A rental firm hires out palletizing robots to feed mills, cement packers and bottlers for a season at a time. It needs a floor-mounted four-axis arm that lifts sacks and cartons from a conveyor, keeps them level, turns them and stacks them on pallets at either side.

The arms work two shifts a day in dusty halls, under operators who change often. They are craned on and off lorries and stand in store between hires. A bad program will sooner or later drive an arm into its end of rotation. A fitter must then be able to put it right on site.

The arm stands inside a fence, bolted to M16 floor anchors. It plugs into the firm's existing 400 V drive cabinets.

The maker is a machinery builder with a machine shop and a jobbing foundry nearby. Tooling money for the whole arm is €60,000. Each build has two fitters and one hoist.

| Need | Target or limit |
|---|---|
| Payload, gripper included | 100 kg |
| Reach, rotation axis to tool axis | 2100 mm |
| Rotation about the base | 270° at 90°/s or more |
| Rotation of the load | 250°/s or more |
| Repeatability | ±0.5 mm |
| Mass | 700 kg at most |
| Base on the floor, with sockets, without plugs | 750 x 750 mm at most |
| Tool face | ISO 9409-1-100-6-M8 |
| Cabinet and air connections | two size 16B housings, one 8 mm hose |
| Position memory without power | 18 months |
| Repair after a run into the end of rotation | 2 hours, no main part of the frame replaced |
| Safety | ISO 10218-1 |
| Yearly volume | 150 |
| Price aim, without cabinet | €28,000 |

---

**What 100 kg at 2100 mm asks**

1. *Link lengths.* The shoulder axis stands 165 mm ahead of the rotation axis and 579 mm above the floor. The tool axis lies 175 mm ahead of the wrist pivot. That leaves 1760 mm for the two arms. With 890 and 960 mm, opened to 144.7°, the chord is 1763 mm and the reach 2103 mm.

2. *Load cases.* If the wrist always stays level, the payload loads the shoulder drive only through the wrist pivot: 100 x 9.81 x 1.763 = 1730 N m. With the arms' own weight I estimate 3050 N m. At the elbow, with the forearm level, payload and a 19 kg wrist give 119 x 9.81 x 0.96 = 1120 N m.

**Keeping the load level without a fifth motor**

3. *Two parallelograms.* A rear link, a bell crank on the elbow axis and an upper rod hold the wrist level. The alternative is a driven tilt axis. It would have to hold 100 x 9.81 x 0.175 = 172 N m all day. The drive that turns the load is rated at 155 N m, so tilt would need a larger motor and reducer, plus a servo amplifier and cables. The price aim rules that out.

4. *Link forces.* Payload and wrist put about 200 N m into the linkage. The rod's shortest lever is 86 mm, with the forearm 10° above level, so it carries 2.3 kN. The rear link's is 79 mm, with the lower arm 80° forward, giving 2.5 kN. I double both for acceleration. The 34 mm C45 rod has opposite threads at its ends, so turning it levels the tool face.

**Holding the arm up without a balancer**

5. *A larger shoulder reducer.* A counterweight 0.4 m behind the shoulder that halves the moment weighs 1525 / (9.81 x 0.4) = 390 kg, which breaks the mass limit. A gas spring adds a wearing part to a hired machine. I take a 171:1 cycloidal reducer rated at 3136 N m, 7840 peak. It is 97% used at full reach.

6. *Where the weight goes.* Only 86 N m are spare at the shoulder, so forearm and wrist are aluminium A356-T6. The lower arm is ductile iron, because its weight acts on a shorter lever and it needs the stiffness.

7. *Elbow drive on the elbow.* A motor down at the shoulder would relieve the lower arm, but needs another crank and driving rod where the shoulder motor stands. The drive sits on the elbow axis: 1.8 kW, 156:1, 11.5 x 156 x 0.8 = 1435 N m rated against about 1120 plus the forearm's and rod's own weight.

**Turning 270° with the cables inside**

8. *Hollow rotation axis.* A motor on the axis would block the cables, and a 380 mm motor does not fit under a reducer seated 199 mm above the floor. The 5.5 kW motor therefore stands on the turret, 175 mm off the axis. A 36-tooth pinion drives a 139-tooth wheel on a hollow 34.86:1 reducer, 134.6:1 together. A tube of 70 mm bore passes the 35 mm harness and its largest plug, 54 mm across.

9. *Play.* The spur teeth have 0.24 mm of play. Through the reducer that is 0.24 / 139 / 34.86 x 2100 = 0.10 mm at full reach.

10. *Speeds.* 110°/s about the base needs 2470 rpm of a 3000 rpm motor. 300°/s at the tool needs 4050 of 6000 rpm through 81:1. Rotation and shoulder share one motor type, which saves a spare and a price line.

**A stop that is spent before a casting**

11. *Rotation stop.* A C45 dog under the turret meets a soft, rubber-faced S235 blade on the base at ±169°, beyond the working ±160°. The drive's peak of 4900 N m is 21.4 kN at 229 mm. The blade, 26 x 40 mm and 52 mm from contact to root, hinges at 40 x 26²/4 x 215 / 52 = 28 kN, since S235 bar this thick yields at 215 MPa. A runaway bends it; four screws release it from its dowels.

12. *Arm stops.* Shoulder and elbow have rubber-faced stops. The controller also limits the sum of the two angles, to keep the rod off its dead centre and the tool motor off the forearm.

**A base for lorries and store rooms**

13. *Footprint.* A 580 mm square plate has two holes at each corner. One of each pair is tapped M20 for an eyebolt; with the eyebolts out, all eight take M16 anchors. The shoulder's peak, the links' 0.2 kN m and the arm's weight on its 165 mm offset make a tilting moment of about 8.6 kN m. The worst anchor then pulls 8.6e6 x 335 / 448,900 = 6.4 kN. The braking arm's horizontal push, 579 mm up, is still to be added before anchors are chosen. The connector box and the battery box are cast into the base.

14. *Memory.* A C cell feeds the encoders through a small board: 8.5 Ah / 0.4 mA = 21,000 hours. A second socket lets the new cell go in before the old one comes out.

**Making 150 a year**

- Base, reducer seat, turret, lower arm, bell crank and rear link: sand-cast ductile iron. Forearm and wrist: sand-cast A356. Permanent moulds for eight castings would overrun the tooling money; weldments would use up fitters' hours. Sand asks for draft, rounded edges and openings that hold the cores.
- At shoulder, elbow and wrist, the reducer's bore and the one opposite, for motor or hub, are cut from the reducer's side in one set-up. At the elbow, a turned hub carries the motor and the crank's bearings.
- Pins and wrist shaft: 42CrMo4, turned, hardened, ground. Gears: 42CrMo4, hobbed, induction-hardened.
- Clamp rings and covers: laser-cut sheet. Dog and stops: milled bar. Buffers: die-cut NBR.
- Bought: four motors with brakes and absolute encoders, four reducers, bearings, seals, rod ends, connectors.
- Spigots centre the reducers and diamond pins clock them; friction carries the torque. At the shoulder output, 0.15 x (18 x 38 kN x 0.1105 m + 6 x 103 kN x 0.0855 m) = 19.3 kN m against 7.84.

**Assembly and service**

1. With the turret upside down, fit the rotation reducer with its wheel, then the dog.
2. Build the base aside with seat, tube and stop. Set it on and drive the output screws through its open bottom.
3. Turn it over. Fit the rotation motor, the shoulder stop, the shoulder drive and the lower arm.
4. Build elbow and wrist aside and hang them on, then the link and rod. Level the tool face.
5. Draw in the harness from the base, largest plug first, and close the clamps and slit grommets round it. It twists in the tube as the turret turns, and runs inside both arms with a free loop at shoulder, elbow and wrist.
6. Grease, pin each axis in its reamed holes and set the encoder zeros.

**Check against the brief**

- Payload: shoulder 3050 of 3136 N m by estimate, so not shown; to be worked out from the parts' masses, then tested.
- Reach: met, 2103 mm against 2100.
- Base rotation: met, 320° at 110°/s against 270° at 90°/s.
- Load rotation: met, 300°/s against 250.
- Repeatability: to be tested.
- Mass: 600 kg by estimate; to be weighed.
- Base: met, 644 x 589 mm over sockets and cover screws, against 750 x 750.
- Craning: not shown. The centre of gravity lies above the eyebolts, so folded pose and sling lengths must be worked out.
- Tool face, cabinet and air connections: met, with six M8 on a 100 mm circle, two 16B housings and an 8 mm hose union.
- Existing cabinets: whether their drives suit these motors and encoders is to be asked of the firm.
- Memory: 29 months by the sum; to be tested.
- Two-hour repair: to be tested.
- Dust, two-shift life and ISO 10218-1: to be tested and assessed.
- Volume: processes chosen for 150 a year; shop and foundry hours not yet worked out.
- Tooling money and price: not costed. Sand castings, the shared motor, the passive wrist and the missing balancer serve them.

Weak spots still open: the 3% margin at the shoulder, which calls for a lighter forearm or a larger reducer if the arms' true weight uses it up; the blade, whose surface yields at 40 x 26²/6 x 215 / 52 = 18.6 kN, under the drive's 21.4, and which must be thicker; wrist bearing bores cut from both sides, whose offset needs a limit that the bearings can take; and thick flange corners in the forearm, whose feeding must be settled with the foundry.

design.py (build123d, millimetres) builds the pieces and their assembly, and ends with product, the parts list, where each made piece names the folder of its shop programs. Its other words: bodies: what moves as one, the first standing still; joins: how the copies of a body hold; joints: a tree, each at 0 in the pose drawn; loops: pins that close a linkage; couples: gears, screws, belts and cables; cables: drawn only; order: each copy with the way it comes from, and how far; show: about six seconds of the product at work; stands: false if it is held, hung or bolted down; mounted: what a wall, door or bench holds; yearly: how many are made in a year; spec: the ratings, loads, sizes and flows of such a product; drives: what moves each axis; tools: tool points with their payload; unit: two parts of one bought reducer or screw; tolerances: datums, sizes and fits that matter, by piece. Part 1 of 4:

FILE: design.py
"""Four-axis palletizing robot, 100 kg, 2100 mm reach.

Base, turret and their parts are drawn on the J1 axis, with the floor at z = 0.
The links are drawn with X along the link and Z along the joint axes; Z = 0 is the forearm's middle plane.
"""
from functools import cache
from math import acos, atan2, cos, degrees, hypot, radians, sin, tan
from typing import NamedTuple

from build123d import *


# ---------------------------------------------------------------- axes and pose
J2_X, J2_Z = -165, 579
ARM_Y = -90                     # the forearm's middle plane, beside the J1 axis
LOWER_L, FORE_L = 890, 960
LOWER_ANGLE, FORE_ANGLE = 77, 216.3
FRONT_PIVOT = (274, 136)        # ahead of and above the elbow, and likewise the wrist pivot
REAR_PIVOT = (-280, 31)         # behind and above the elbow, and likewise the shoulder
J4_AHEAD = 175

# ---------------------------------------------------------------- shop sizes
DRAFT = 1.5
LEAD_IN = 0.8
FIT = 0.06                      # a spigot's clearance, taken off the spigot
PITCH = {3: 0.5, 4: 0.7, 5: 0.8, 6: 1, 8: 1.25, 10: 1.5, 12: 1.75, 16: 2, 20: 2.5}
CLEARANCE = {3: 3.4, 4: 4.5, 5: 5.5, 6: 6.6, 8: 9, 10: 11, 12: 13.5, 16: 17.5}
TAP_DRILL = {3: 2.5, 4: 3.3, 5: 4.2, 6: 5, 8: 6.8, 10: 8.5, 12: 10.2, 16: 14, 20: 17.5}
HEAD = {3: 5.5, 4: 7, 5: 8.5, 6: 10, 8: 13, 10: 16, 12: 18, 16: 24}
SOCKET = {3: 2.5, 4: 3, 5: 4, 6: 5, 8: 6, 10: 8, 12: 10, 16: 14}
COUNTERSINK = 2.24              # ISO 10642: head across, in diameters
# Where a spigot or a round dowel centres a piece, a diamond pin clocks it.
DIAMOND_PLAY = {6: 0.06, 10: 0.1, 12: 0.04}                     # taken off the pin's head
DIAMOND_PRESS = 0.02                                            # its shank is p6, so that it cannot turn in an H7 hole
DIAMOND_LAND, DIAMOND_FLANK = 0.2, 30                           # a land's width in diameters, and the flanks' angle
DOWEL_POSITION = 0.02           # the zone for two round dowels that share a blow
# A laminated shim is sold thicker than any gap that its bearings can leave. It is peeled to suit the gap as measured,
# so that the cap or ring, screwed home, squeezes the bearings by NIP.
SHIM_SOLD, SHIM, NIP = 1.5, 0.5, 0.04
CLIP_BAND, CLIP_WALL, CLIP_TAB, CLIP_EAR = 12, 2.5, 3, 6.5      # DIN 3016 rubber-lined cable clamps
TRUNK_D, MAIN_D, ELBOW_D, WRIST_D = 35, 27, 24, 19              # the harness and its branches
BRAID = 1                                                       # wall of the sleeve on the elbow's and the wrist's branch
GROMMET_LIP = (4, 3)                                            # greatest height, and thickness
BUFFER, BUFFER_CORNER = (26, 30, 12), 3


def polar(r, angle, about=(0, 0)):
    return about[0] + r * cos(radians(angle)), about[1] + r * sin(radians(angle))


def ring(d, count, start=0, about=(0, 0)):
    return [polar(d / 2, start + 360 * k / count, about) for k in range(count)]


def groups(d, count, step):
    """Three groups of screws on a reducer's output; one group points to -X."""
    return [polar(d / 2, 180 + 120 * g + step * (k - (count - 1) / 2)) for g in range(3) for k in range(count)]


def grid(xs, ys):
    return [(x, y) for x in xs for y in ys]


def up(z, x=0, y=0):
    return Plane((x, y, z), (1, 0, 0), (0, 0, 1))


def down(z, x=0, y=0):
    return Plane((x, y, z), (1, 0, 0), (0, 0, -1))


def clip_loop(d):
    """The middle of a cable clamp's loop, seen from its screw."""
    return d / 2 + CLIP_WALL + CLIP_EAR, 0, d / 2 + CLIP_WALL


def link_plane(at, angle):
    return Plane((at[0], ARM_Y, at[1]), (cos(radians(angle)), 0, sin(radians(angle))), (0, 1, 0))


J2 = (J2_X, J2_Z)
J3 = polar(LOWER_L, LOWER_ANGLE, J2)
WRIST_PIVOT = polar(FORE_L, FORE_ANGLE, J3)
ANCHOR = (J2_X - REAR_PIVOT[0], J2_Z + REAR_PIVOT[1])
ROD_TOP = (J3[0] - FRONT_PIVOT[0], J3[1] + FRONT_PIVOT[1])
SHOULDER = link_plane(J2, 180)
LOWER = link_plane(J2, LOWER_ANGLE)
FORE = link_plane(J3, FORE_ANGLE)
CRANK = link_plane(J3, 180)
LINK = link_plane(ANCHOR, LOWER_ANGLE)
WRIST = link_plane(WRIST_PIVOT, 180)
ROD = link_plane(ROD_TOP, FORE_ANGLE)


# ---------------------------------------------------------------- bought drives
class Plug(NamedTuple):
    thread: float
    pitch: float
    d: float
    length: float


class Motor(NamedTuple):
    frame: float
    length: float
    flange: float
    spigot: float
    circle: float
    screw: int
    shaft: float
    reach: float
    key: tuple                  # DIN 6885: width, height above the shaft
    end_screw: int
    cove: float                 # radius of the grooves along the corners
    cap: float                  # length of a round encoder cap, if there is one
    ring: float                 # bore of the O-ring under the flange
    plugs: tuple                # the power and the encoder socket: (height, plug)


class Reducer(NamedTuple):
    flange: tuple               # diameter, thickness
    spigot: tuple               # diameter, length toward the motor
    nose: tuple                 # diameter, length toward the output
    output: tuple               # diameter, distance from the mounting face
    bore: float
    screws: list
    screw: int
    taps: tuple                 # in the output: (thread, places)
    dowel: float
    dowels: tuple               # places in the case's flange and in the output


M40, M23, M17, M12 = Plug(40, 1.5, 54, 100), Plug(23, 1, 27, 78), Plug(17, 1, 21, 56), Plug(12, 1, 15, 48)
SOCKET_L, PLUG_NUT = 14, 10
BIG_MOTOR = Motor(180, 380, 20, 114.3, 200, 12, 42, 113, (12, 3), 12, 44, 0, 120, ((250, M40), (330, M12)))
ELBOW_MOTOR = Motor(130, 198, 12, 110, 145, 8, 22, 55, (6, 2.5), 6, 30, 40, 115, ((105, M23), (140, M12)))
WRIST_MOTOR = Motor(80, 152, 8, 70, 90, 5, 19, 35, (6, 2.5), 5, 19, 0, 73, ((26, M17), (50, M12)))
MOTOR_SPIGOT, MOTOR_SHOULDER = 5, 6                     # from the flange to the spigot's end and to the shaft's shoulder

J1_REDUCER = Reducer((350, 24), (290, 8), (290, 62), (230, 93), 102, ring(326, 9), 12, ((16, ring(180, 9)),), 10, ((-163, 0), (-90, 0)))
J2_REDUCER = Reducer((325, 30), (284, 31), (256, 31), (244, 94), 66, ring(304, 16), 12, ((10, groups(221, 6, 12.8)), (16, groups(171, 2, 19.4))),
                     10, (polar(152, 11.25), (100, 0)))
J3_REDUCER = Reducer((238, 20), (196, 27), (196, 22), (170, 70), 38, ring(218, 12, 15), 10, ((12, groups(135, 3, 16.4) + groups(96, 1, 0)),),
                     10, ((-109, 0), polar(64, 120)))
J4_REDUCER = Reducer((146, 18), (105, 21), (120, 24), (90, 46), 32, ring(132, 8, 22.5), 6, ((6, ring(78, 12, 15)),), 6, ((-66, 0), (28, 0)))
J1_RATIO, J2_RATIO, J3_RATIO, J4_RATIO = 34.86, 171, 156, 81
O_RING, O_RING_DEPTH, O_RING_WIDTH = 2.5, 2, 3.4
CASE_RING_Z = 4.2                                       # from a reducer's flange to the O-ring on its spigot
ZERO_PIN = 8                                            # J1 to J3 are mastered with a pin through two reamed holes

# ---------------------------------------------------------------- base
PLATE, PLATE_X, PLATE_R = 580, 26, 95
FOOT_H, PLATE_TOP, PAD_TOP = 12, 40, 46
FOOT_FROM, PAD_FROM = 128, 194
ANCHOR_D, ANCHOR_OUT, ANCHOR_IN = 18, 261, 210
EYEBOLT = (20, 30)                                      # one anchor hole at each corner is tapped for lifting
CONE_FOOT_R, CONE_TOP_R, CONE_TOP, CONE_BLEND = 210, 187, 167, 20
CONE_WALL, CONE_DECK, CONE_MOUTH = 15, 133, 250
BOX_X, BOX_HALF, BOX_TOP, BOX_WALL = (250, 348), 165, 173, 18
NECK_HALF, NECK_TOP = 106, 165
SIDE_BOX_HALF, SIDE_BOX_Y, SIDE_BOX_TOP = 104, 290, 154
BOX_ROOM_X, SIDE_ROOM_Y, SIDE_WAY = 204, 208, (150, 56)
BOX_LUG_X, BOX_LUG_Y, BOX_LUG_TOP = (278, 334), (78, 112), 205
J1_ZERO, J1_ZERO_R = (-40, 215), 14                     # through the turret's far tab into a boss on the side box
EARTH_Z, EARTH_Y = 146, -196
COVER_T = 4
BOX_MID, SIDE_MID = (BOX_TOP + PLATE_TOP) / 2 - 4, (SIDE_BOX_TOP + PLATE_TOP) / 2 - 2
BOX_MOUTH, SIDE_MOUTH = (2 * (BOX_HALF - BOX_WALL), 102), (2 * (SIDE_BOX_HALF - BOX_WALL), 80)
BOX_FACE = Plane((BOX_X[1], 0, BOX_MID), (0, 1, 0), (1, 0, 0))
SIDE_FACE = Plane((0, SIDE_BOX_Y, SIDE_MID), (-1, 0, 0), (0, 1, 0))
BOX_SCREWS = grid((-140, -47, 47, 140), (-60, 60))
SIDE_SCREWS = grid((-80, 0, 80), (-49, 49))
BOX_COVER, SIDE_COVER = (320, 134), (200, 110)
INLET_AT, INLET_CUT, INLET_SCREWS = (-66, 62), (86, 36), grid((-51.5, 51.5), (-16, 16))     # size 16B bulkhead housings
BOARD, BOARD_AT, BOARD_STANDOFF, BOARD_T = (76, 56), (-38, 0), 8, 1.6
BOARD_SCREWS, BOARD_CELLS, BOARD_OUTLET = grid((-33, 33), (-23, 23)), grid((30,), (7, -7)), (-22, 0)
CELL_AT, CELL_HOLDER, CELL_SCREWS = (43, 0), (76, 56, 30), grid((-33, 33), (0,))             # for a C cell
BRACKET, BRACKET_L, BRACKET_Z = (45, 30, 5), 70, 115    # the angle that holds the harness under J1
BRACKET_SCREWS, BRACKET_CLIP = grid((-22, 22), (19,)), (18, -clip_loop(TRUNK_D)[0])
BRACKET_FACE = Plane((BOX_ROOM_X, 0, BRACKET_Z), (0, 1, 0), (1, 0, 0))
EARTH_FACE = Plane((BOX_X[0] + BOX_WALL, -118, BOX_MID), (0, 1, 0), (1, 0, 0))      # the earth screw in the box

# ---------------------------------------------------------------- J1
SEAT_FLANGE_D, SEAT_BOTTOM, SEAT_D, SEAT_TOP = 364, 151, 328, 250
SEAT_ROOM_D, SEAT_FLOOR, SEAT_UNDER, SEAT_RECESS_D = 300, 203, 173, 262
SEAT_SCREWS = ring(344, 16, 11.25)
SEAT_PLAY = 0.3                                         # of its rim in the base
SEAT_DOWEL, SEAT_DOWELS = (12, 24), [polar(148, 20), polar(148, 190)]       # a round one toward the J1 stop, then a diamond pin; they fit one way only
DRAIN, DRAIN_WELL = 12, 6                               # a reducer's grease outlet, and the hole that leads to it
J1_DRAIN = (60, 186, 49)                                # angle, height, radius of the well
J1_FACE = 292                                           # where the reducer's flange meets the turret
J1_OUTPUT = J1_FACE - J1_REDUCER.output[1]
TUBE_D, TUBE_BORE, TUBE_COLLAR, TUBE_TOP = 80, 70, (88, 5), 372
TUBE_PRESS, TUBE_MOUTH = 0.08, 2
MODULE, WHEEL_TEETH, PINION_TEETH, BACKLASH = 2, 139, 36, 0.12
WHEEL_Z, WHEEL_T, WHEEL_BORE, WHEEL_PILOT = 306, 22, 86, (96, 4)
WHEEL_SCREWS = ring(124, 6)
PINION_Z, PINION_T, PINION_HUB, PINION_RECESS = 304, 26, 66, (50, 8)
J1_ROOF, J1_FLOAT = 334, 1                              # of the gear chamber; room over the wheel's bearing, which floats
J1_BEARING, J1_BEARING_Z = (100, 125, 13), J1_ROOF - J1_FLOAT               # 61820
J1_SEAL, J1_SEAL_Z = (80, 100, 10), 350
J1_MOTOR_ANGLE, J1_MOTOR_Z, J1_MOTOR_TURN = 60, 432, 115
J1_MOTOR = polar(MODULE * (WHEEL_TEETH + PINION_TEETH) / 2, J1_MOTOR_ANGLE)
J1_MOUNT = up(J1_MOTOR_Z, *J1_MOTOR).rotated((0, 0, J1_MOTOR_TURN))

# ---------------------------------------------------------------- turret
RIM_R, RIM_Z, DRUM_R, DRUM_TOP, DRUM_STRETCH = 207, (262, 276), 191, 350, 22
TAB_X, TAB_Y = (-82, 88), 228
TUBE_BOSS_R, TUBE_BOSS_TOP = 70, 366
COLUMN_R, COLUMN_ROOM_R, COLUMN_BOTTOM, MOUNT_T = 62, 45, 286, 28
MOUNT_FLAT = 260                                        # a datum flat on the motor flange's far corner
HOUSING_R, HOUSING_Z, HOUSING_WALL = 175, (13, 146), 28
J2_FACE = 49
RAMP_ANGLE, RAMP_FOOT, SUPPORT_REAR, SUPPORT_WALL, SUPPORT_FLOOR = -36, 42, -85, 18, 338
SUPPORT_ROOM = 36                                       # how far the support's hollow reaches ahead of J2 at its floor
SUPPORT_KNEE, SUPPORT_SLOPE, SUPPORT_NOSE_R = 368, 55, 5    # from this height the hollow follows the ramp, to a round nose under the housing
HORN_Z, HORN_BASE, HORN_TIP, HORN_TOP, HORN_HOLE = (65, 91), 42, 20, 255, (12, 213)
EAR_X, EAR_TOP = (-116, -88), 210
ANCHOR_Y = (-113, -83)
POST_X, POST_Y, POST_ARCH, POST_THICK_TO, POST_THICK_TOP = (12, 139), (-104, -83), (48, 86, 436), -52, 525
POST_HEAD, POST_RIM = [(8, 768), (-46, 754), (-70, 700), (-30, 560)], (167, 177)            # it joins the housing's rim
POST_WINDOW, POST_WINDOW_D = (76, 562), 36              # the harness's way to the lower arm
GUSSET = (198, 452, 16)                                 # reach, top, thickness
J2_ZERO = (190, 183)                                    # on the lower arm, which stands upright when it is pinned
MARK_AT, MARK_R = polar(J2_ZERO[0], J2_ZERO[1] + 90), 14
DOG_SCREWS, SCALLOP_R, SCALLOP_TOP = [polar(198, 180 + a) for a in (-19, -6.5, 6.5, 19)], 11, 318
DOG_DOWELS = [polar(189, 180 + a) for a in (-13, 13)]
DOG_R, DOG_ANGLE, DOG_H, DOG_NOSE, DOG_HOLE = (178, 208), 23.5, 44, (241, 17, 36), (227, 10, 12)
# The J1 stop's blade is soft steel. It stands the drive's peak torque, but a runaway at full speed and load (1.3 kJ) bends it
# by some 35 mm at 30 to 40 kN, which the dowels and the reducer bear. A bent stop is replaced.
J1_STOP_X, J1_STOP_TOP, J1_STOP_FOOT = (216, 332), 255, (264, 338, 48, 17)
J1_BLADE, J1_POST = (284, 13, 40), (298, 22)            # where each begins, half width, the blade's height
J1_STOP_SCREWS = grid((276, 326), (-33, 33))
J1_STOP_DOWEL, J1_STOP_DOWELS = (16, 28), grid((301,), (-33, 33))
# J2's rear stop: a block that is let into the support, and leans with X up its face.
J2_STOP_TILT, J2_STOP_HALF, J2_STOP_T, J2_STOP_Y, J2_STOP_EDGE = 56, 25, 28, (-150, -52), 7
J2_STOP_SEAT = Plane(Pos(J2_X, 0, J2_Z) * Rot(0, -J2_STOP_TILT, 0) * Pos(-205, 0, -56))
J2_STOP_SCREWS, J2_STOP_NOTCH = grid((0,), (-66, -94)), (28, 10)
J2_STOP_BOSS, J2_STOP_SHELF = [(-26, 6), (-26, -25), (5, -92), (36, -10), (36, 6)], 48      # it runs across the support's foot, to this y
BUFFER_PLATE, BUFFER_PLATE_SCREWS, BUFFER_UP = (46, 36, 8), grid((-12, 12), (0,)), 6
FRONT_STOP = [(-32, 716), (12, 726.5), (4, 760), (-40, 749)]                # J2's forward stop, on the post
MAIN_CLIP = Plane((118, POST_THICK_TO, 475), (0, 0, -1), (0, 1, 0))
ELBOW_CLIP = Plane((POST_WINDOW[0] + clip_loop(ELBOW_D)[0], POST_THICK_TO, 505), (-1, 0, 0), (0, 1, 0))
POST_CLIP, POST_CLIP_R = Plane(Pos(70, -154, 664) * Rot(90, 0, 195)), 12    # the J2 loop begins on this boss, clear of the arm's stop lug

# ---------------------------------------------------------------- lower arm
# rows: distance from J2, half width, half width of the outer flat, Z of the inner face
ARM_ROWS = [(0, 134, 96, -40), (90, 125, 88, -78), (190, 113, 76, -103), (300, 99, 65, -118), (410, 89, 58, -127),
            (530, 85, 54, -130), (650, 88, 52, -132), (770, 100, 54, -131), (880, 104, 60, -114)]
ROOM_ROWS = [*ARM_ROWS[2:7], (715, 94, 52, -132)]
ARM_CREASE, ARM_OUTER, ARM_CORNER = -192, -240, 8
ARM_WALL = 10
FOOT_R, FOOT_INNER, FOOT_POCKET_R, FOOT_FLOOR = 140, -15, 129, -90
FOOT_SCOOP, FOOT_BLEND = [(-150, -91), (0, -142), (170, -240.5)], (70, 26)      # the blend's radius and run
HEAD_R, HEAD_INNER, HEAD_FLOOR = 108, -60, -120
HEAD_SCOOP, HEAD_BLEND = [(1004, -121), (880, -156), (733, -240.5)], (110, -42)
FOOT_POCKET_END = (28, 114)                             # place and radius of the pocket's far end
HAUNCH_X, HAUNCH_R, HAUNCH_Z = 62, 123, (-106, -66)     # it joins hub and beam behind the foot's pocket
HAUNCH_EDGE, HAUNCH_LEAN = 12, 25
HEAD_POCKET_R, HEAD_POCKET_END, HEAD_STEP = 96, (802, 58), -144
SCREW_PAD, FOOT_PADS, HEAD_PADS = 4, (68, 124, 39), (33, 82, 32)                # radii and half angle
CLAMP_PADS, CLAMP_PAD, CLAMP_PAD_Z = (219, 638), (38, 72), -256
FOOT_LUG, FOOT_LUG_Z, FOOT_LUG_HOLE = [(-130, -42), (-196, -41), (-216, 4), (-194, 15), (-130, 27)], (-92, -63), polar(*J2_ZERO)
STOP_LUG, STOP_LUG_Z = [(-88, 90), (-198, 106.5), (-154, 160), (-53, 119)], (-56, -20)      # meets both J2 buffers flat
J3_ZERO = (142, -88, -20)                               # radius; angles on the lower arm and on the forearm
HEAD_LUG, HEAD_LUG_Z, HEAD_LUG_HOLE = [(930, -92), (916, -158), (870, -152), (855, -92)], (-100, -64), polar(*J3_ZERO[:2], (LOWER_L, 0))
FOLD_LUG = [(852, 94), (820, 145), (848, 158), (898, 96)]                   # stops the forearm as it folds
J2_DRAIN = (120, -66, 24)                               # angle, Z, radius of the well
GREASE_PORT = (LOWER_L + 64, 0)
GREASE_WELL, GREASE_WAY = (25, 10), (5, 63, 22)         # under the J3 reducer's bore, and the slanted way to it
ARM_WAYS = [up(-116.8 - ARM_WALL / 2, 290).rotated((0, 6, 0)), up(-132 - ARM_WALL / 2, 670)]    # cable ways in the inner face
ARM_WAY_D = 56
ARM_CLIP_RUN, ARM_CLIP_TURN, ARM_CLIP_Z = 55, (50, 260), (-96, -104)        # from each way to its clamp, which is turned toward its loop
ARM_CLIPS = [Plane(Pos(way.origin.X, 0, z) * Rot(0, 0, turn) * Pos(ARM_CLIP_RUN, -clip_loop(ELBOW_D)[0]) * Rot(0, 0, 90))
             for way, turn, z in zip(ARM_WAYS, ARM_CLIP_TURN, ARM_CLIP_Z)]
ARM_CLIP_BOSS = ((-10, 28), (-10, 10), 30)

# ---------------------------------------------------------------- forearm and elbow
ELBOW_R, ELBOW_Z, FORE_HALF, FORE_WAIST, NOSE_R, NOSE_HALF = 126, (-47, 50), 45, 70, 47, 48
FORE_FLANGE, FORE_WEB, FORE_PANEL_END, ELBOW_COLLAR_R = 15, 33, 912, 136
FORE_WALL, FORE_SIDE_WALL = 9, 11
FORE_HOLES = [(243, 74), (789, 36)]
FORE_PADS, FORE_PAD, FORE_PAD_SCREWS = (198, 612, 871), (26, 64, 5), 41
FORE_LUG, FORE_LUG_Z, FORE_LUG_HOLES = [(122, -17), (166, -20), (141, -90), (104, -67)], -58, [(151, -29), polar(*J3_ZERO[::2])]
FORE_CLIP_X, FORE_CLIP_TURN = 198, 20                                       # the cable clamp on the underside, turned toward the J3 loop
FORE_WAY_X, FORE_WAY_D, FORE_WAY_PAD_R = (320, 740), 32, 20                 # cable ways in the underside and in the far side
# J3's stops: the dog works between two lugs of the lower arm, and the rise lug meets the bell crank's tab before the upper rod nears its dead centre.
FORE_DOG, FORE_DOG_R, FORE_DOG_Z = [(-8, -110), (-8, -158), (57, -145.5), (20, -110.5)], 122, -100
FORE_SADDLE = [(-75, -95), (-12, -170), (58, -160), (130, -100), (0, -90)]                                  # the dog's root
RISE_LUG, RISE_LUG_Z = [(200, -49), (168, -68), (176, -94), (226, -88)], (FORE_WEB - 2, 89)
J3_FACE = -15
HUB_FLOOR, HUB_FLANGE, HUB_BORE, HUB_SHOULDER = (16, 32), (228, 36), 168, 198
HUB_SCREWS, HUB_OUTLET = ring(211, 12), (75, 0)
CRANK_BEARING, CRANK_BEARING_Z = (190, 216, 13), 60.5   # thin-section pair
CRANK_TOP = CRANK_BEARING_Z + 2 * CRANK_BEARING[2] + SHIM
INNER_RING, OUTER_RING, RING_T = (168, 198), (208, 244), 4
INNER_RING_SCREWS, OUTER_RING_SCREWS = ring(179, 8, 22.5), ring(231, 8, 22.5)

# ---------------------------------------------------------------- bell crank, rear link, rod
CRANK_PLATE, CRANK_HUB_R, CRANK_HUB_Z, CRANK_WEB_R = (63, 81), 124, 56, 110
CRANK_TAB = [(150, -4), (190, 15), (198, 7), (172, -18), (150, -22)]
EYE_R, FRONT_BOSS_Z, REAR_BOSS_Z = 30, 52, 57
CAP_D, CAP_T, CAP_SCREWS = 58, 4, ring(46, 4)
ROD_D, ROD_THREAD, ROD_ENGAGED, ROD_SHOULDER, ROD_FLATS = 34, (27, 2), 36, 130, (30, 22)
ROD_END = (28, 66, 35, 25, 103)                         # PHS 28: bore, eye, ball width, eye width, length
ROD_NUT = (41, 13.5)
ROD_SPACER = (28, 40, 2)                                # DIN 988, between boss and ball
ROD_Z = CRANK_TOP + ROD_SPACER[2] + ROD_END[2] / 2
PIN_D = 30
LINK_Z, LINK_EYE_Z, LINK_RIB, LINK_POCKET = (11, 37), (9, 55), 6, 6
LINK_OUTER, LINK_OUTER_R = [(880, 23), (259, 261), (10, 20)], 270
LINK_INNER, LINK_INNER_R = [(14, -22), (293, 163), (878, -8)], 165
LINK_ZIGZAG = [(802, 12), (784, 54), (727, 36), (706, 42), (685, 92), (581, 79), (560, 88), (536, 150), (472, 114), (464, 118), (440, 182),
               (366, 143), (334, 210), (311, 149), (270, 208), (257, 136), (200, 188), (196, 100), (112, 118), (112, 48)]
LINK_CROSS = [(311, 212), (282, 143), (236, 200)]
LINK_BEARING, LINK_BEARING_Z = (20, 42, 15), 18         # 32004 pair, face to face
LINK_CAGE_ROOM = 3                                      # between bearing and seal, where the cage stands out
LINK_SEAL = (25, 35, 4)
LINK_CAP_FLOOR = 2                                      # over the head of the pin's end screw
LINK_CAP_SCREWS = ring(50, 4)

# ---------------------------------------------------------------- wrist: X ahead, Y up
WRIST_R, WRIST_BOTTOM, WRIST_RIM, WRIST_FLOOR, WRIST_WALL = 80, -123, -64, -70, 10
CHEEK_INNER, CHEEK_HEEL, CHEEK_TOE, CHEEK_PANEL, CHEEK_RIB = 62, 78, 208, 5, 14
WRIST_BOSS_Z, WRIST_BORE = (51, 88), 42
HORN_PLATE = [(208, -70), (298, 119), (250, 150), (100, -12), (100, -70)]
WRIST_BEARING, WRIST_BEARING_Z, NOSE_BORE = (30, 55, 17), 23, 48            # two 32006 back to back in the forearm's nose
WRIST_SEAL, CUP_PRESS = (40, 62, 7), 0.04               # the cups sit tight (P7) in the aluminium
WRIST_CAP_D, WRIST_CAP_SCREWS = 74, ring(61, 6, 30)
WRIST_CLIP = Plane((32, WRIST_FLOOR, -clip_loop(WRIST_D)[0]), (0, 0, 1), (0, 1, 0))
J4_PLANE = Plane((J4_AHEAD, 0, 0), (1, 0, 0), (0, 1, 0))
FLANGE_D, FLANGE_T, FLANGE_PILOT = 132, 26, 3
TOOL_CIRCLE, TOOL_RIM, TOOL_BORE, TOOL_DOWEL = 100, (125, 6), (63, 6), 8    # ISO 9409-1-100-6-M8
J4_ZERO = (5, polar(54, 90))                            # pin hole through the flange into the reducer's case
FLANGE_FACE = WRIST_BOTTOM - J4_REDUCER.output[1] + FLANGE_PILOT - FLANGE_T


# ---------------------------------------------------------------- machined features
class Holes(NamedTuple):
    """Like holes that enter a face; the plane's Z points out of the metal."""
    plane: Plane
    spots: list
    d: float
    depth: float
    tap: int = 0
    thread: float = 0
    counterbore: tuple = ()
    countersink: float = 0
    point: float = 140
    ream: bool = False


class Seat(NamedTuple):
    """A stepped bore about the plane's Z: (diameter, depth) from the mouth inward."""
    plane: Plane
    steps: list


def on(plane, spots):
    """Places given in the piece's X and Y, as a face that looks along -Z sees them."""
    return [(x, -y) for x, y in spots] if plane.z_dir.Z < -0.5 else spots


def tapped(plane, spots, m, thread, depth=0):
    return Holes(plane, on(plane, spots), TAP_DRILL[m], depth or thread + 3 * PITCH[m], m, thread)


def clear(plane, spots, m, depth, sunk=0, countersunk=False):
    return Holes(plane, on(plane, spots), CLEARANCE[m], depth, counterbore=(HEAD[m] + 1.5, sunk) if sunk else (), countersink=COUNTERSINK * m * countersunk)


def reamed(plane, spots, d, depth):
    return Holes(plane, on(plane, spots), d, depth, ream=True)


def dowel_holes(plane, spots, d):
    """They take half of a dowel that is two diameters long."""
    return reamed(plane, spots, d, d + 1)


def drain(face, outside, angle, z, r):
    """A well in a reducer's seat, and the plugged hole that meets it from the side."""
    side = Plane((*polar(outside, angle), z), (0, 0, 1), (*polar(1, angle), 0))
    return dict(well=Holes(up(face), [polar(r, angle)], DRAIN_WELL, face - z), drain=tapped(side, [(0, 0)], DRAIN, 18, outside - r + 2)._replace(point=118))


def turned(profile):
    """A solid of revolution about Z from (radius, z) corners."""
    with BuildPart() as solid:
        with BuildSketch(Plane.XZ) as section:
            Polygon(*profile, align=None)
        revolve(section.sketch, Axis.Z)
    return solid.part


def drill(*patterns):
    for h in patterns:
        r, mouth = h.d / 2, []
        if h.tap:
            mouth = [(h.tap / 2, 0), (h.tap / 2, -h.thread)] + [(r, -h.thread)] * (h.thread < h.depth)
        elif h.counterbore:
            mouth = [(h.counterbore[0] / 2, 0), (h.counterbore[0] / 2, -h.counterbore[1]), (r, -h.counterbore[1])]
        elif h.countersink:
            mouth = [(h.countersink / 2, 0), (r, r - h.countersink / 2)]
        end = [] if h.tap and h.thread >= h.depth else [(r, -h.depth)]
        tool = turned([(0, 0), *(mouth or [(r, 0)]), *end, (0, -h.depth - r / tan(radians(h.point / 2)))])
        with Locations(*[h.plane.location * Pos(*spot) for spot in h.spots]):
            add(tool, mode=Mode.SUBTRACT)


def lead_in(top, depth):
    """Every step of a bore has one, except the shallow step for an O-ring."""
    return LEAD_IN * (depth - top > O_RING_DEPTH + 0.1)


def bore(*seats):
    for seat in seats:
        profile, top = [(0, 0)], 0
        for d, depth in seat.steps:
            profile += [(d / 2 + lead_in(top, depth), -top), *[(d / 2, -top - LEAD_IN)] * bool(lead_in(top, depth)), (d / 2, -depth)]
            top = depth
        add(seat.plane.location * turned(profile + [(0, -top)]), mode=Mode.SUBTRACT)


def motor_seat(plane, motor, depth):
    return Seat(plane, [(motor.spigot, depth)])


def ring_groove(plane, motor):
    """For the O-ring under a motor's flange. It lies outside the spigot, which is centred over its whole length."""
    add(plane.location * sleeve(motor.ring, motor.ring + 2 * O_RING_WIDTH, -O_RING_DEPTH, 0, 0), mode=Mode.SUBTRACT)


def motor_spots(motor):
    return ring(motor.circle, 4, 45)


def slab(shape, z0, z1, edge=0, lean=DRAFT):
    """A cast pad from z0 to z1: the outline at z0, drafted toward z1, where its edge is rounded."""
    way = 1 if z1 > z0 else -1
    with BuildPart() as pad:
        extrude(Pos(0, 0, z0) * shape.faces()[0], abs(z1 - z0), dir=(0, 0, way))
        if lean:
            draft(pad.faces().sort_by(Axis.Z)[1:-1], Plane((0, 0, z0), z_dir=(0, 0, way)), lean)
        if edge:
            fillet(pad.faces().sort_by(Axis.Z)[-1 if way > 0 else 0].edges(), edge)
    return pad.part


def buffer_seat(corners, tip, root, z0, z):
    """Where a buffer is glued on a lug that is drafted one degree from z0: on the side from the corner tip to the corner root, anticlockwise numbered."""
    along = (Vector(corners[root]) - Vector(corners[tip])).normalized()
    out, lean = along.cross(Vector(0, 0, root - tip)), tan(radians(1 if z > z0 else -1))
    return Plane(Vector(*corners[tip], z) + along * (BUFFER[0] / 2 + 5) - out * (z - z0) * lean, along, out + (0, 0, lean))


def blend(casting, shape, r=4):
    """Adds a boss or wall to a casting, with a fillet at its root."""
    add(shape)
    fillet(casting.edges(Select.NEW), r)


def outline(corners, r=0):
    with BuildSketch() as shape:
        Polygon(*corners, align=None)
        if r:
            fillet(shape.vertices(), r)
    return shape.sketch


def disc(r, at=(0, 0)):
    with BuildSketch() as shape:
        with Locations(at):
            Circle(r)
    return shape.sketch


def patch(xs, ys, r):
    return outline([(xs[0], ys[0]), (xs[1], ys[0]), (xs[1], ys[1]), (xs[0], ys[1])], r)


def belt(a, ra, b, rb):
    """Two circles and the tangents between them."""
    way = degrees(atan2(b[1] - a[1], b[0] - a[0]))
    lean = degrees(acos((ra - rb) / hypot(b[0] - a[0], b[1] - a[1])))
    with BuildSketch() as shape:
        with BuildLine():
            ThreePointArc(polar(ra, way + lean, a), polar(ra, way + 180, a), polar(ra, way - lean, a))
            Line(polar(ra, way - lean, a), polar(rb, way - lean, b))
            ThreePointArc(polar(rb, way - lean, b), polar(rb, way, b), polar(rb, way + lean, b))
            Line(polar(rb, way + lean, b), polar(ra, way + lean, a))
        make_face()
    return shape.sketch


def both(half):
    return -half, half


# ================================================================ base
ANCHOR_SPOTS = [(PLATE_X + sx * a, sy * b) for sx, sy in grid((-1, 1), (-1, 1)) for a, b in ((ANCHOR_OUT, ANCHOR_IN), (ANCHOR_IN, ANCHOR_OUT))]
BASE_SEAT = Seat(up(CONE_TOP), [(SEAT_FLANGE_D, CONE_TOP - SEAT_BOTTOM)])
BASE_HOLES = dict(
    anchors=Holes(up(PAD_TOP), ANCHOR_SPOTS[1::2], ANCHOR_D, PAD_TOP),
    eyebolts=tapped(up(PAD_TOP), ANCHOR_SPOTS[::2], *EYEBOLT, PAD_TOP),
    seat_dowels=dowel_holes(up(SEAT_BOTTOM), SEAT_DOWELS, SEAT_DOWEL[0]),
    stop_dowels=reamed(up(BOX_TOP), J1_STOP_DOWELS, J1_STOP_DOWEL[0], 14)._replace(point=118),
    zero=reamed(up(BOX_LUG_TOP), [J1_ZERO], ZERO_PIN, 16),
    seat=tapped(up(SEAT_BOTTOM), SEAT_SCREWS, 8, 16),
    stop=tapped(up(BOX_TOP), J1_STOP_SCREWS, 10, BOX_WALL + 2, BOX_WALL + 2),
    plate=tapped(BOX_FACE, BOX_SCREWS, 5, 10),
    cover=tapped(SIDE_FACE, SIDE_SCREWS, 5, 10),
    bracket=tapped(BRACKET_FACE, BRACKET_SCREWS, 6, 13),
    earth_screw=tapped(EARTH_FACE, [(0, 0)], 6, 11, 13),
    earth=tapped(Plane((0, EARTH_Y, EARTH_Z), (1, 0, 0), (0, -1, 0)), [(0, 0)], 8, 11))


def plate_corners(start, inset=0):
    """The four corners of the base plate, from start outward."""
    with BuildSketch() as corners:
        with Locations((PLATE_X, 0)):
            RectangleRounded(PLATE - 2 * inset, PLATE - 2 * inset, PLATE_R - inset)
            Rectangle(2 * start, 2 * PLATE, mode=Mode.SUBTRACT)
            Rectangle(2 * PLATE, 2 * start, mode=Mode.SUBTRACT)
    return corners.faces()


@cache
def base_skin():
    with BuildPart() as base:
        add(slab(patch((PLATE_X - PLATE / 2, PLATE_X + PLATE / 2), both(PLATE / 2), PLATE_R), FOOT_H, PLATE_TOP))
        with BuildSketch(Plane.XZ) as cone:
            Polygon((0, FOOT_H), (CONE_FOOT_R + 2 * CONE_BLEND, FOOT_H), (CONE_FOOT_R + 2 * CONE_BLEND, PLATE_TOP), (CONE_FOOT_R, PLATE_TOP),
                    (CONE_TOP_R, CONE_TOP), (0, CONE_TOP), align=None)
            fillet(cone.vertices().sort_by_distance((CONE_FOOT_R, PLATE_TOP, 0))[0], CONE_BLEND)
            fillet(cone.vertices().sort_by_distance((CONE_TOP_R, CONE_TOP, 0))[0], 4)
        revolve(cone.sketch, Axis.Z)
        for foot in plate_corners(FOOT_FROM):
            add(slab(foot, FOOT_H, 0))
        for pad in plate_corners(PAD_FROM, 1):
            add(slab(pad, PLATE_TOP, PAD_TOP))
        add(slab(patch(BOX_X, both(BOX_HALF + 2), 6), FOOT_H, BOX_TOP, 4, 1))
        blend(base, slab(patch((CONE_TOP_R - 50, BOX_X[0] + 10), both(NECK_HALF + 2), 6), FOOT_H, NECK_TOP, 4, 1), 5)
        add(slab(patch(both(SIDE_BOX_HALF + 2), (CONE_TOP_R - 50, SIDE_BOX_Y), 6), FOOT_H, SIDE_BOX_TOP, 4, 1))
        roots = base.edges().filter_by(Plane.XY).filter_by_position(Axis.Z, PLATE_TOP - 0.1, PLATE_TOP + 0.1)
        fillet(roots.filter_by_position(Axis.X, CONE_FOOT_R + 5, BOX_X[1]).filter_by_position(Axis.Y, *both(BOX_HALF + 5)), 4)
        for face, size in ((BOX_FACE, BOX_COVER), (SIDE_FACE, SIDE_COVER)):     # the covers' lands
            with BuildSketch(face):
                RectangleRounded(*size, 6)
            extrude(amount=-10)
        for side in (-1, 1):
            blend(base, slab(patch(BOX_LUG_X, sorted(side * y for y in BOX_LUG_Y), 3), BOX_TOP - 2, BOX_LUG_TOP, 2))
        blend(base, slab(disc(J1_ZERO_R, J1_ZERO), SIDE_BOX_TOP - 2, BOX_LUG_TOP, 2))
        add(slab(patch(both(10), (EARTH_Y, EARTH_Y + 16), 3), EARTH_Z - 26, EARTH_Z + 14, 2, 0))
    return base.part


@cache
def base_room():
    """The hollow of the cone, and the cable ways to both boxes."""
    top_r = CONE_TOP_R - CONE_WALL - 12
    with BuildPart() as room:
        with BuildSketch(Plane.XZ) as cone:
            Polygon((0, -1), (CONE_FOOT_R - CONE_WALL + 5, -1), (top_r + 20, CONE_DECK - 16), (top_r, CONE_DECK), (CONE_MOUTH / 2, CONE_DECK),
                    (CONE_MOUTH / 2, CONE_TOP + 10), (0, CONE_TOP + 10), align=None)
        revolve(cone.sketch, Axis.Z)
        with BuildSketch(BOX_FACE.offset(10)):
            RectangleRounded(*BOX_MOUTH, 12)
        extrude(amount=-10 - (BOX_X[1] - BOX_X[0] - BOX_WALL))
        with BuildSketch(BOX_FACE.offset(-20)):
            with Locations((0, -18)):
                RectangleRounded(2 * (NECK_HALF - BOX_WALL), BOX_MOUTH[1] - 40, 12)
        extrude(amount=-(BOX_X[1] - CONE_MOUTH / 2))
        with BuildSketch(BOX_FACE.offset(-20)):
            with Locations((0, -2)):
                RectangleRounded(2 * (NECK_HALF - BOX_WALL), BOX_MOUTH[1] - 8, 12)
        extrude(amount=BOX_ROOM_X + 20 - BOX_X[1])
        with BuildSketch(SIDE_FACE.offset(10)):
            RectangleRounded(*SIDE_MOUTH, 12)
        extrude(amount=-10 - (SIDE_BOX_Y - SIDE_ROOM_Y))
        with BuildSketch(SIDE_FACE):
            with Locations((0, -10)):
                RectangleRounded(*SIDE_WAY, 12)
        extrude(amount=-(SIDE_BOX_Y - CONE_MOUTH / 2))
    return room.part


def make_base():
    with BuildPart() as base:
        add(base_skin())
        add(base_room(), mode=Mode.SUBTRACT)
        bore(BASE_SEAT)
        drill(*BASE_HOLES.values())
    return base.part


SEAT_BORE = Seat(up(SEAT_FLOOR), [(J1_REDUCER.output[0], SEAT_FLOOR - J1_OUTPUT), (TUBE_COLLAR[0] + 1, SEAT_FLOOR - J1_OUTPUT + TUBE_COLLAR[1]), (TUBE_D, SEAT_FLOOR - SEAT_UNDER)])
SEAT_HOLES = dict(
    rim=clear(up(CONE_TOP), SEAT_SCREWS, 8, CONE_TOP - SEAT_BOTTOM, 8.5),
    output=clear(up(J1_OUTPUT), J1_REDUCER.taps[0][1], 16, J1_OUTPUT - SEAT_UNDER),
    output_dowel=dowel_holes(up(J1_OUTPUT), J1_REDUCER.dowels[1:], J1_REDUCER.dowel),
    base_dowels=dowel_holes(down(SEAT_BOTTOM), SEAT_DOWELS, SEAT_DOWEL[0]),
    **drain(J1_OUTPUT, SEAT_D / 2, *J1_DRAIN))
SEAT_NECK = [(SEAT_D / 2, CONE_TOP), (SEAT_D / 2 - 1.6, SEAT_TOP), (SEAT_ROOM_D / 2, SEAT_TOP), (SEAT_ROOM_D / 2 - 1.3, SEAT_FLOOR + 4),
             (SEAT_ROOM_D / 2 - 5, SEAT_FLOOR), (0, SEAT_FLOOR)]


def make_reducer_seat():
    """The neck between base and turret: it carries the J1 reducer's output."""
    r = (SEAT_FLANGE_D - SEAT_PLAY) / 2
    with BuildPart() as seat:
        add(turned([(0, SEAT_UNDER), (SEAT_RECESS_D / 2, SEAT_UNDER), (SEAT_RECESS_D / 2, SEAT_BOTTOM), (r, SEAT_BOTTOM), (r, CONE_TOP), *SEAT_NECK]))
        bore(SEAT_BORE)
        drill(*SEAT_HOLES.values())
    return seat.part


# ================================================================ turret
def shoulder_face(z, way):
    """A face square to the J2 axis that looks along way * Z."""
    plane = SHOULDER.offset(z)
    return Plane(plane.origin, plane.x_dir, plane.z_dir * way)


ANCHOR_FACE = Plane((ANCHOR[0], ANCHOR_Y[0], ANCHOR[1]), (1, 0, 0), (0, -1, 0))
J1_PORT, J2_PORT = (128, 0), (0, 112)       # grease goes in on the motor's side and out on the output's
J1_OPEN = [J1_REDUCER.screws[k] for k in (0, 3, 6, 7)]      # drilled through, as nothing stands on the drum there
TURRET_SEATS = dict(
    j1=Seat(down(RIM_Z[0]), [(J1_REDUCER.flange[0] + 2, J1_FACE - RIM_Z[0]), (J1_REDUCER.spigot[0], J1_ROOF - RIM_Z[0]),
                             (J1_BEARING[1], J1_ROOF + J1_BEARING[2] - RIM_Z[0]), (J1_BEARING[1] - 9, J1_SEAL_Z - RIM_Z[0]),
                             (J1_SEAL[1], J1_SEAL_Z + J1_SEAL[2] - RIM_Z[0]), (TUBE_D + 6, TUBE_BOSS_TOP - RIM_Z[0])]),
    j1_motor=motor_seat(J1_MOUNT, BIG_MOTOR, 12),
    j2=Seat(shoulder_face(HOUSING_Z[0], -1), [(J2_REDUCER.flange[0] + 3, J2_FACE - HOUSING_Z[0]), (J2_REDUCER.spigot[0], J2_FACE + J2_REDUCER.spigot[1] + 2 - HOUSING_Z[0])]),
    j2_motor=motor_seat(shoulder_face(HOUSING_Z[1], 1), BIG_MOTOR, HOUSING_WALL),
    anchor=Seat(ANCHOR_FACE, [(PIN_D, ANCHOR_Y[1] - ANCHOR_Y[0])]))

TURRET_HOLES = dict(
    j1=tapped(down(J1_FACE), J1_OPEN, 12, 26, DRUM_TOP - J1_FACE),
    j1_blind=tapped(down(J1_FACE), [spot for spot in J1_REDUCER.screws if spot not in J1_OPEN], 12, 26),
    dog=tapped(down(RIM_Z[0]), DOG_SCREWS, 8, RIM_Z[1] - RIM_Z[0], RIM_Z[1] - RIM_Z[0]),
    j1_motor=tapped(J1_MOUNT, motor_spots(BIG_MOTOR), 12, 18, 23),
    j1_dowel=dowel_holes(down(J1_FACE), J1_REDUCER.dowels[:1], J1_REDUCER.dowel),
    dog_dowels=reamed(down(RIM_Z[0]), DOG_DOWELS, SEAT_DOWEL[0], 11)._replace(point=118),
    zero=reamed(up(RIM_Z[1]), [J1_ZERO], ZERO_PIN, RIM_Z[1] - RIM_Z[0] + 2),
    stop=tapped(J2_STOP_SEAT, J2_STOP_SCREWS, 12, 24),
    j1_grease=tapped(up(DRUM_TOP), [J1_PORT], 8, DRUM_TOP - J1_ROOF, DRUM_TOP - J1_ROOF),
    j2=tapped(shoulder_face(J2_FACE, -1), J2_REDUCER.screws, 12, 24),
    j2_dowel=dowel_holes(shoulder_face(J2_FACE, -1), on(down(0), J2_REDUCER.dowels[:1]), J2_REDUCER.dowel),
    pin=tapped(ANCHOR_FACE, CAP_SCREWS, 4, 10),
    horn=Holes(shoulder_face(HORN_Z[0], -1), [(0, -HORN_HOLE[1])], HORN_HOLE[0], HORN_Z[1] - HORN_Z[0]),
    mark=reamed(shoulder_face(HOUSING_Z[0], -1), on(down(0), [MARK_AT]), ZERO_PIN, 12),
    post=tapped(Plane((POST_X[1] - 14, POST_Y[0], 0), (1, 0, 0), (0, -1, 0)), [(0, 383), (0, 413)], 8, 12),
    main_clip=tapped(MAIN_CLIP, [(0, 0)], 5, 9),
    elbow_clip=tapped(ELBOW_CLIP, [(0, 0)], 5, 9),
    post_clip=tapped(POST_CLIP, [(0, 0)], 5, 9),
    j2_motor=tapped(shoulder_face(HOUSING_Z[1], 1), motor_spots(BIG_MOTOR), 12, 18, 23),
    j2_grease=tapped(shoulder_face(HOUSING_Z[1], 1), [J2_PORT], 8, HOUSING_WALL, HOUSING_WALL))


def upright(face, y0, y1, lean=0):
    """A wall from an outline in x and z, drafted from y0 toward y1."""
    return Plane.XZ.location * slab(face, -y0, -y1, 0, lean)


def mount_outline():
    """The J1 motor's flange, seen from above."""
    with BuildSketch() as plan:
        with Locations(Pos(*J1_MOTOR) * Rot(0, 0, J1_MOTOR_TURN)):
            RectangleRounded(BIG_MOTOR.frame, BIG_MOTOR.frame, 16)
        add(patch(both(MOUNT_FLAT), both(MOUNT_FLAT), 0), mode=Mode.INTERSECT)
    return plan.sketch


@cache
def turret_drum():
    with BuildPart() as drum:
        with BuildSketch() as rim:
            add(belt((0, 0), RIM_R, (DRUM_STRETCH, 0), RIM_R))
            add(patch(TAB_X, both(TAB_Y), 6))
        add(slab(rim.sketch, *RIM_Z, 3))
        add(slab(belt((0, 0), DRUM_R, (DRUM_STRETCH, 0), DRUM_R), RIM_Z[1], DRUM_TOP, 4, 1))
        with BuildSketch(up(RIM_Z[1])):
            with Locations(*DOG_SCREWS):
                Circle(SCALLOP_R)
        extrude(amount=SCALLOP_TOP - RIM_Z[1], mode=Mode.SUBTRACT)
    return drum.part


@cache
def support_room():
    """The hollow under the shoulder housing, open to the rear; its nose leaves a wall behind the J2 stop's notch."""
    rear, floor, knee = SUPPORT_REAR - 1, DRUM_TOP - J2_Z, (SUPPORT_ROOM, SUPPORT_KNEE - J2_Z)
    with BuildPart() as room:
        with BuildSketch(SHOULDER.offset(HOUSING_Z[0] + SUPPORT_WALL)) as section:
            Polygon((rear, floor), (SUPPORT_ROOM, floor), knee, polar(HOUSING_R / 2, SUPPORT_SLOPE, knee), (rear, -HOUSING_R / 2), align=None)
            Circle(HOUSING_R + 1, mode=Mode.SUBTRACT)
            fillet(section.vertices().sort_by(Axis.X)[-1], SUPPORT_NOSE_R)
        extrude(amount=HOUSING_Z[1] - HOUSING_Z[0] - 2 * SUPPORT_WALL)
        with BuildSketch(SHOULDER):
            add(patch((SUPPORT_ROOM, HOUSING_R), (floor, 0), 0))
        extrude(amount=J2_STOP_Y[1] - ARM_Y + SUPPORT_WALL, mode=Mode.SUBTRACT)
    return room.part


@cache
def turret_shoulder():
    """The shoulder housing on its box-shaped support, drafted both ways from the plane of the J1 axis."""
    near, far, middle, lean = *HOUSING_Z, -ARM_Y, tan(radians(1))
    with BuildPart() as shoulder:
        add(turned([(0, near), (HOUSING_R - (middle - near) * lean, near), (HOUSING_R, middle), (HOUSING_R - (far - middle) * lean, far), (0, far)]))
        fillet([edge for edge in shoulder.edges().filter_by(GeomType.CIRCLE) if edge.radius < HOUSING_R - 0.5], 4)
        floor = SUPPORT_FLOOR - J2_Z
        support = outline([(0, 0), polar(HOUSING_R - 1, RAMP_ANGLE), (RAMP_FOOT, floor), (SUPPORT_REAR, floor), (SUPPORT_REAR, 0)])
        add([slab(support, middle, z, 0, 1) for z in (near + 5, far - 5)])
        horn = outline([(-HORN_BASE - 4, HOUSING_R - 20), (HORN_BASE + 4, HOUSING_R - 20), (HORN_TIP, HORN_TOP), (-HORN_TIP, HORN_TOP)], 5)
        blend(shoulder, slab(horn, *HORN_Z[::-1], 0, 1))
        add(slab(patch(EAR_X, (HOUSING_R - 65, EAR_TOP), 8), middle, HORN_Z[0], 0, 1))
        add(slab(disc(MARK_R + 0.5, MARK_AT), near + 16, near, 0, 1))
    return SHOULDER.location * shoulder.part


def post_outline():
    with BuildSketch() as post:
        Polygon((POST_X[0], POST_THICK_TOP), (POST_X[0], DRUM_TOP - 6), (POST_X[1], DRUM_TOP - 6), (POST_X[1], ANCHOR[1]), *POST_HEAD, align=None)
        add(disc(POST_RIM[0], J2), mode=Mode.SUBTRACT)
    return post.sketch


@cache
def turret_post():
    """It carries the rear link's anchor, J2's forward stop and the clamp of the J2 loop."""
    with BuildPart() as post:
        add(upright(post_outline(), POST_THICK_TO, POST_Y[0], 1))
        add(upright(patch((J2_X, GUSSET[0]), (POST_THICK_TOP, J2_Z + HORN_TOP), 0) - disc(POST_RIM[1], J2), POST_THICK_TO, POST_Y[1]), mode=Mode.SUBTRACT)
        add(upright(disc(EYE_R + 2.5, ANCHOR), *ANCHOR_Y[::-1], 1))
        add(upright(outline(FRONT_STOP, 3), POST_Y[0] + 2, ARM_Y + STOP_LUG_Z[0], 1))
        add(upright(disc(POST_CLIP_R, (POST_CLIP.origin.X, POST_CLIP.origin.Z)), POST_Y[0] + 2, POST_CLIP.origin.Y, 1))
        add(upright(outline([(POST_X[0] - 42, DRUM_TOP - 6), (POST_X[0] + 10, DRUM_TOP - 6), (POST_X[0] + 10, POST_THICK_TOP - 2), (POST_X[0] - 20, POST_THICK_TOP - 2),
                             (POST_X[0] - 42, J2_Z - 100)]), POST_THICK_TO, ARM_Y + HOUSING_Z[0] + 5, 1))
        with BuildSketch() as gusset:
            Polygon((POST_X[1] - 4, DRUM_TOP - 6), (GUSSET[0], DRUM_TOP - 6), (GUSSET[0], GUSSET[1]), (POST_X[1] - 4, GUSSET[1] + 50), align=None)
            fillet(gusset.vertices().sort_by_distance((*GUSSET[:2], 0))[0], 50)
        add(upright(gusset.sketch, POST_THICK_TO, POST_THICK_TO - GUSSET[2], 1))
        with BuildSketch() as arch:
            add(patch(POST_ARCH[:2], (DRUM_TOP - 20, POST_ARCH[2]), 0))
            fillet(arch.vertices().group_by(Axis.Y)[-1], 16)
        for opening in (arch.sketch, disc(POST_WINDOW_D / 2 + 0.5, POST_WINDOW)):
            add(upright(opening, POST_Y[0] - 1, POST_THICK_TO + 1, 1), mode=Mode.SUBTRACT)
    return post.part


def stop_wall(shape, y0, y1, lean=0):
    """A wall from an outline that is given from the J2 stop's seat."""
    return J2_STOP_SEAT.location * upright(shape, y0, y1, lean)


def stop_notch(stock=0):
    """The J2 stop's place; the cutter leaves its round corner."""
    top, corner = J2_STOP_NOTCH
    return stop_wall(patch((-2 * top, top), (stock, HOUSING_R), corner), POST_Y[0] - 1, J2_STOP_Y[1])


@cache
def turret_skin(stock=0):
    """stock: what the foundry leaves on the J2 stop's seat."""
    with BuildPart() as turret:
        add(turret_drum())
        add(turret_post())
        fillet(turret.edges(Select.NEW).filter_by_position(Axis.X, J2_X, POST_X[1] + 1), 4)
        add(slab(disc(TUBE_BOSS_R), DRUM_TOP - 2, TUBE_BOSS_TOP, 4))
        # the J1 motor's column and flange
        blend(turret, slab(disc(COLUMN_R, J1_MOTOR), J1_MOTOR_Z - 4, COLUMN_BOTTOM, 8, 0))
        blend(turret, slab(mount_outline(), J1_MOTOR_Z, J1_MOTOR_Z - MOUNT_T, 2, 0))
        add(turret_shoulder() - support_room())
        fillet(turret.edges(Select.NEW).filter_by_position(Axis.Z, 0, DRUM_TOP + 1), 4)
        add([stop_wall(outline(J2_STOP_BOSS), 0, y, 1) - support_room() for y in (POST_Y[0], J2_STOP_SHELF)])
        add(stop_notch(stock), mode=Mode.SUBTRACT)
    return turret.part


@cache
def turret_room():
    """The grease chambers of J2 and of the J1 pinion."""
    with BuildPart() as room:
        with BuildSketch(SHOULDER.offset(J2_FACE)):
            Circle(J2_REDUCER.spigot[0] / 2 - 5)
        extrude(amount=HOUSING_Z[1] - HOUSING_WALL - J2_FACE)
        fillet(room.faces().sort_by(Axis.Y)[-1].edges(), 10)
        with BuildSketch(up(PINION_Z - 4, *J1_MOTOR)):
            Circle(COLUMN_ROOM_R)
        extrude(amount=J1_MOTOR_Z + 10 - PINION_Z)
    return room.part


def make_turret():
    with BuildPart() as turret:
        add(turret_skin())
        add(turret_room(), mode=Mode.SUBTRACT)
        bore(*TURRET_SEATS.values())
        for name in ("j1_motor", "j2_motor"):
            ring_groove(TURRET_SEATS[name].plane, BIG_MOTOR)
        drill(*TURRET_HOLES.values())
    return turret.part


# ================================================================ lower arm
J2_OUTPUT, J3_OUTPUT = J2_FACE - J2_REDUCER.output[1], J3_FACE - J3_REDUCER.output[1]
FOOT_PAD, HEAD_PAD = FOOT_FLOOR - SCREW_PAD, HEAD_FLOOR - SCREW_PAD
J3_SCREWS = [(LOWER_L + x, y) for x, y in J3_REDUCER.taps[0][1]]
ARM_SEATS = dict(
    foot=Seat(up(FOOT_INNER), [(J2_REDUCER.output[0], FOOT_INNER - J2_OUTPUT)]),
    head=Seat(up(HEAD_INNER, LOWER_L), [(J3_REDUCER.output[0], HEAD_INNER - J3_OUTPUT)]))
ARM_HOLES = dict(
    small=clear(up(J2_OUTPUT), J2_REDUCER.taps[0][1], 10, J2_OUTPUT - FOOT_PAD),
    large=clear(up(J2_OUTPUT), J2_REDUCER.taps[1][1], 16, J2_OUTPUT - FOOT_PAD),
    head=clear(up(J3_OUTPUT), J3_SCREWS, 12, J3_OUTPUT - HEAD_PAD),
    foot_dowel=dowel_holes(up(J2_OUTPUT), J2_REDUCER.dowels[1:], J2_REDUCER.dowel),
    head_dowel=dowel_holes(up(J3_OUTPUT, LOWER_L), J3_REDUCER.dowels[1:], J3_REDUCER.dowel),
    foot_lug=reamed(up(FOOT_LUG_Z[1]), [FOOT_LUG_HOLE], ZERO_PIN, FOOT_LUG_Z[1] - FOOT_LUG_Z[0] + 2),
    head_lug=reamed(up(HEAD_LUG_Z[1]), [HEAD_LUG_HOLE], ZERO_PIN, HEAD_LUG_Z[1] - HEAD_LUG_Z[0] + 2),
    **{f"foot_{name}": holes for name, holes in drain(J2_OUTPUT, FOOT_R - 2, *J2_DRAIN).items()},
    **{f"clip {k}": tapped(plane, [(0, 0)], 5, 9) for k, plane in enumerate(ARM_CLIPS, 1)},
    well=Holes(up(J3_OUTPUT), [(LOWER_L, 0)], *GREASE_WELL, point=118),
    way=Holes(up(J3_OUTPUT - 3, LOWER_L + 6).rotated((0, GREASE_WAY[2] - 90, 0)), [(0, 0)], *GREASE_WAY[:2]),
    grease=tapped(down(HEAD_PAD), [GREASE_PORT], 10, 14, 19))


def arm_section(x, half, flat, inner, wall):
    """Flat outside and inside, with a broad bevel at each outer corner; widest along the crease."""
    waist = half - (inner - ARM_CREASE) * tan(radians(DRAFT))
    side = [(waist - wall, inner - wall), (half - wall, ARM_CREASE + 0.4 * wall), (flat - 0.4 * wall, ARM_OUTER + wall)]
    with BuildSketch(Plane.YZ.offset(x)) as section:
        Polygon(*side, *[(-y, z) for y, z in side[::-1]], align=None)
        fillet([v for v in section.vertices() if abs(v.Y - side[1][1]) > 1], ARM_CORNER)
    return section.sketch.faces()[0]


def arm_loft(rows, wall=0):
    with BuildPart() as body:
        loft([arm_section(*row, wall) for row in rows])
    return body.part


def screw_pads(inner, outer, half):
    """One raised sector under each of the three groups of screws."""
    with BuildSketch() as pads:
        for middle in (60, 180, 300):
            Polygon((0, 0), polar(2 * outer, middle - half), polar(2 * outer, middle + half), align=None)
        Circle(inner, mode=Mode.SUBTRACT)
        Circle(outer, mode=Mode.INTERSECT)
        fillet(pads.vertices(), 9)
    return pads.faces()


@cache
def arm_blank():
    """The arm before its ends are scooped and its inside is cored."""
    with BuildPart() as arm:
        add(arm_loft(ARM_ROWS))
        for x, r, inner in ((0, FOOT_R, FOOT_INNER), (LOWER_L, HEAD_R, HEAD_INNER)):
            lean = (inner - ARM_CREASE) * tan(radians(1))
            add(Pos(x, 0) * turned([(0, inner), (r - lean, inner), (r + 0.5, ARM_CREASE - 6), (r - 40, ARM_OUTER + 4), (0, ARM_OUTER + 4)]))
        add(slab(disc(HAUNCH_R, (HAUNCH_X, 0)), *HAUNCH_Z, HAUNCH_EDGE, HAUNCH_LEAN))
        for x in CLAMP_PADS:
            with BuildSketch() as pad:
                with Locations((x, 0)):
                    SlotOverall(CLAMP_PAD[1] + 4, CLAMP_PAD[0] + 2, rotation=90)
            blend(arm, slab(pad.sketch, ARM_OUTER + 3, CLAMP_PAD_Z, 3, 5), 3)
        for plane in ARM_CLIPS:
            add(plane.location * slab(patch(*ARM_CLIP_BOSS[:2], 8), -ARM_CLIP_BOSS[2], 0, 1))
    return arm.part


@cache
def arm_scoops():
    """What is taken off both ends: a curved scoop and a pocket for the screws."""
    with BuildPart() as scoops:
        for curve, (r, run) in ((FOOT_SCOOP, FOOT_BLEND), (HEAD_SCOOP, HEAD_BLEND)):
            x, z = curve[2]
            with BuildSketch(Plane.XZ) as section:
                with BuildLine():
                    ThreePointArc(*curve)
                    Polyline((x, z), (x + run, z), (x + run, ARM_OUTER - 10), (curve[0][0], ARM_OUTER - 10), curve[0])
                make_face()
                fillet(section.vertices().sort_by_distance((x, z, 0))[0], r)
            extrude(amount=FOOT_R + 10, both=True)
        add(slab(belt((0, 0), FOOT_POCKET_R, (FOOT_POCKET_END[0], 0), FOOT_POCKET_END[1]), ARM_OUTER - 5, FOOT_FLOOR, 4, 0))
        add(slab(disc(HEAD_POCKET_R, (LOWER_L, 0)), ARM_OUTER - 5, HEAD_FLOOR, 4, 0))
        add(slab(belt((LOWER_L, 0), HEAD_POCKET_R - 1, (HEAD_POCKET_END[0], 0), HEAD_POCKET_END[1]), ARM_OUTER - 5, HEAD_STEP, 4, 0))
        for pad in screw_pads(*FOOT_PADS):
            add(slab(pad, FOOT_FLOOR + 1, FOOT_PAD, 0, 0), mode=Mode.SUBTRACT)
        for pad in screw_pads(*HEAD_PADS):
            add(Pos(LOWER_L, 0) * slab(pad, HEAD_FLOOR + 1, HEAD_PAD, 0, 0), mode=Mode.SUBTRACT)
        add(slab(disc(12, GREASE_PORT), HEAD_FLOOR + 1, HEAD_PAD, 0, 0), mode=Mode.SUBTRACT)
    return scoops.part
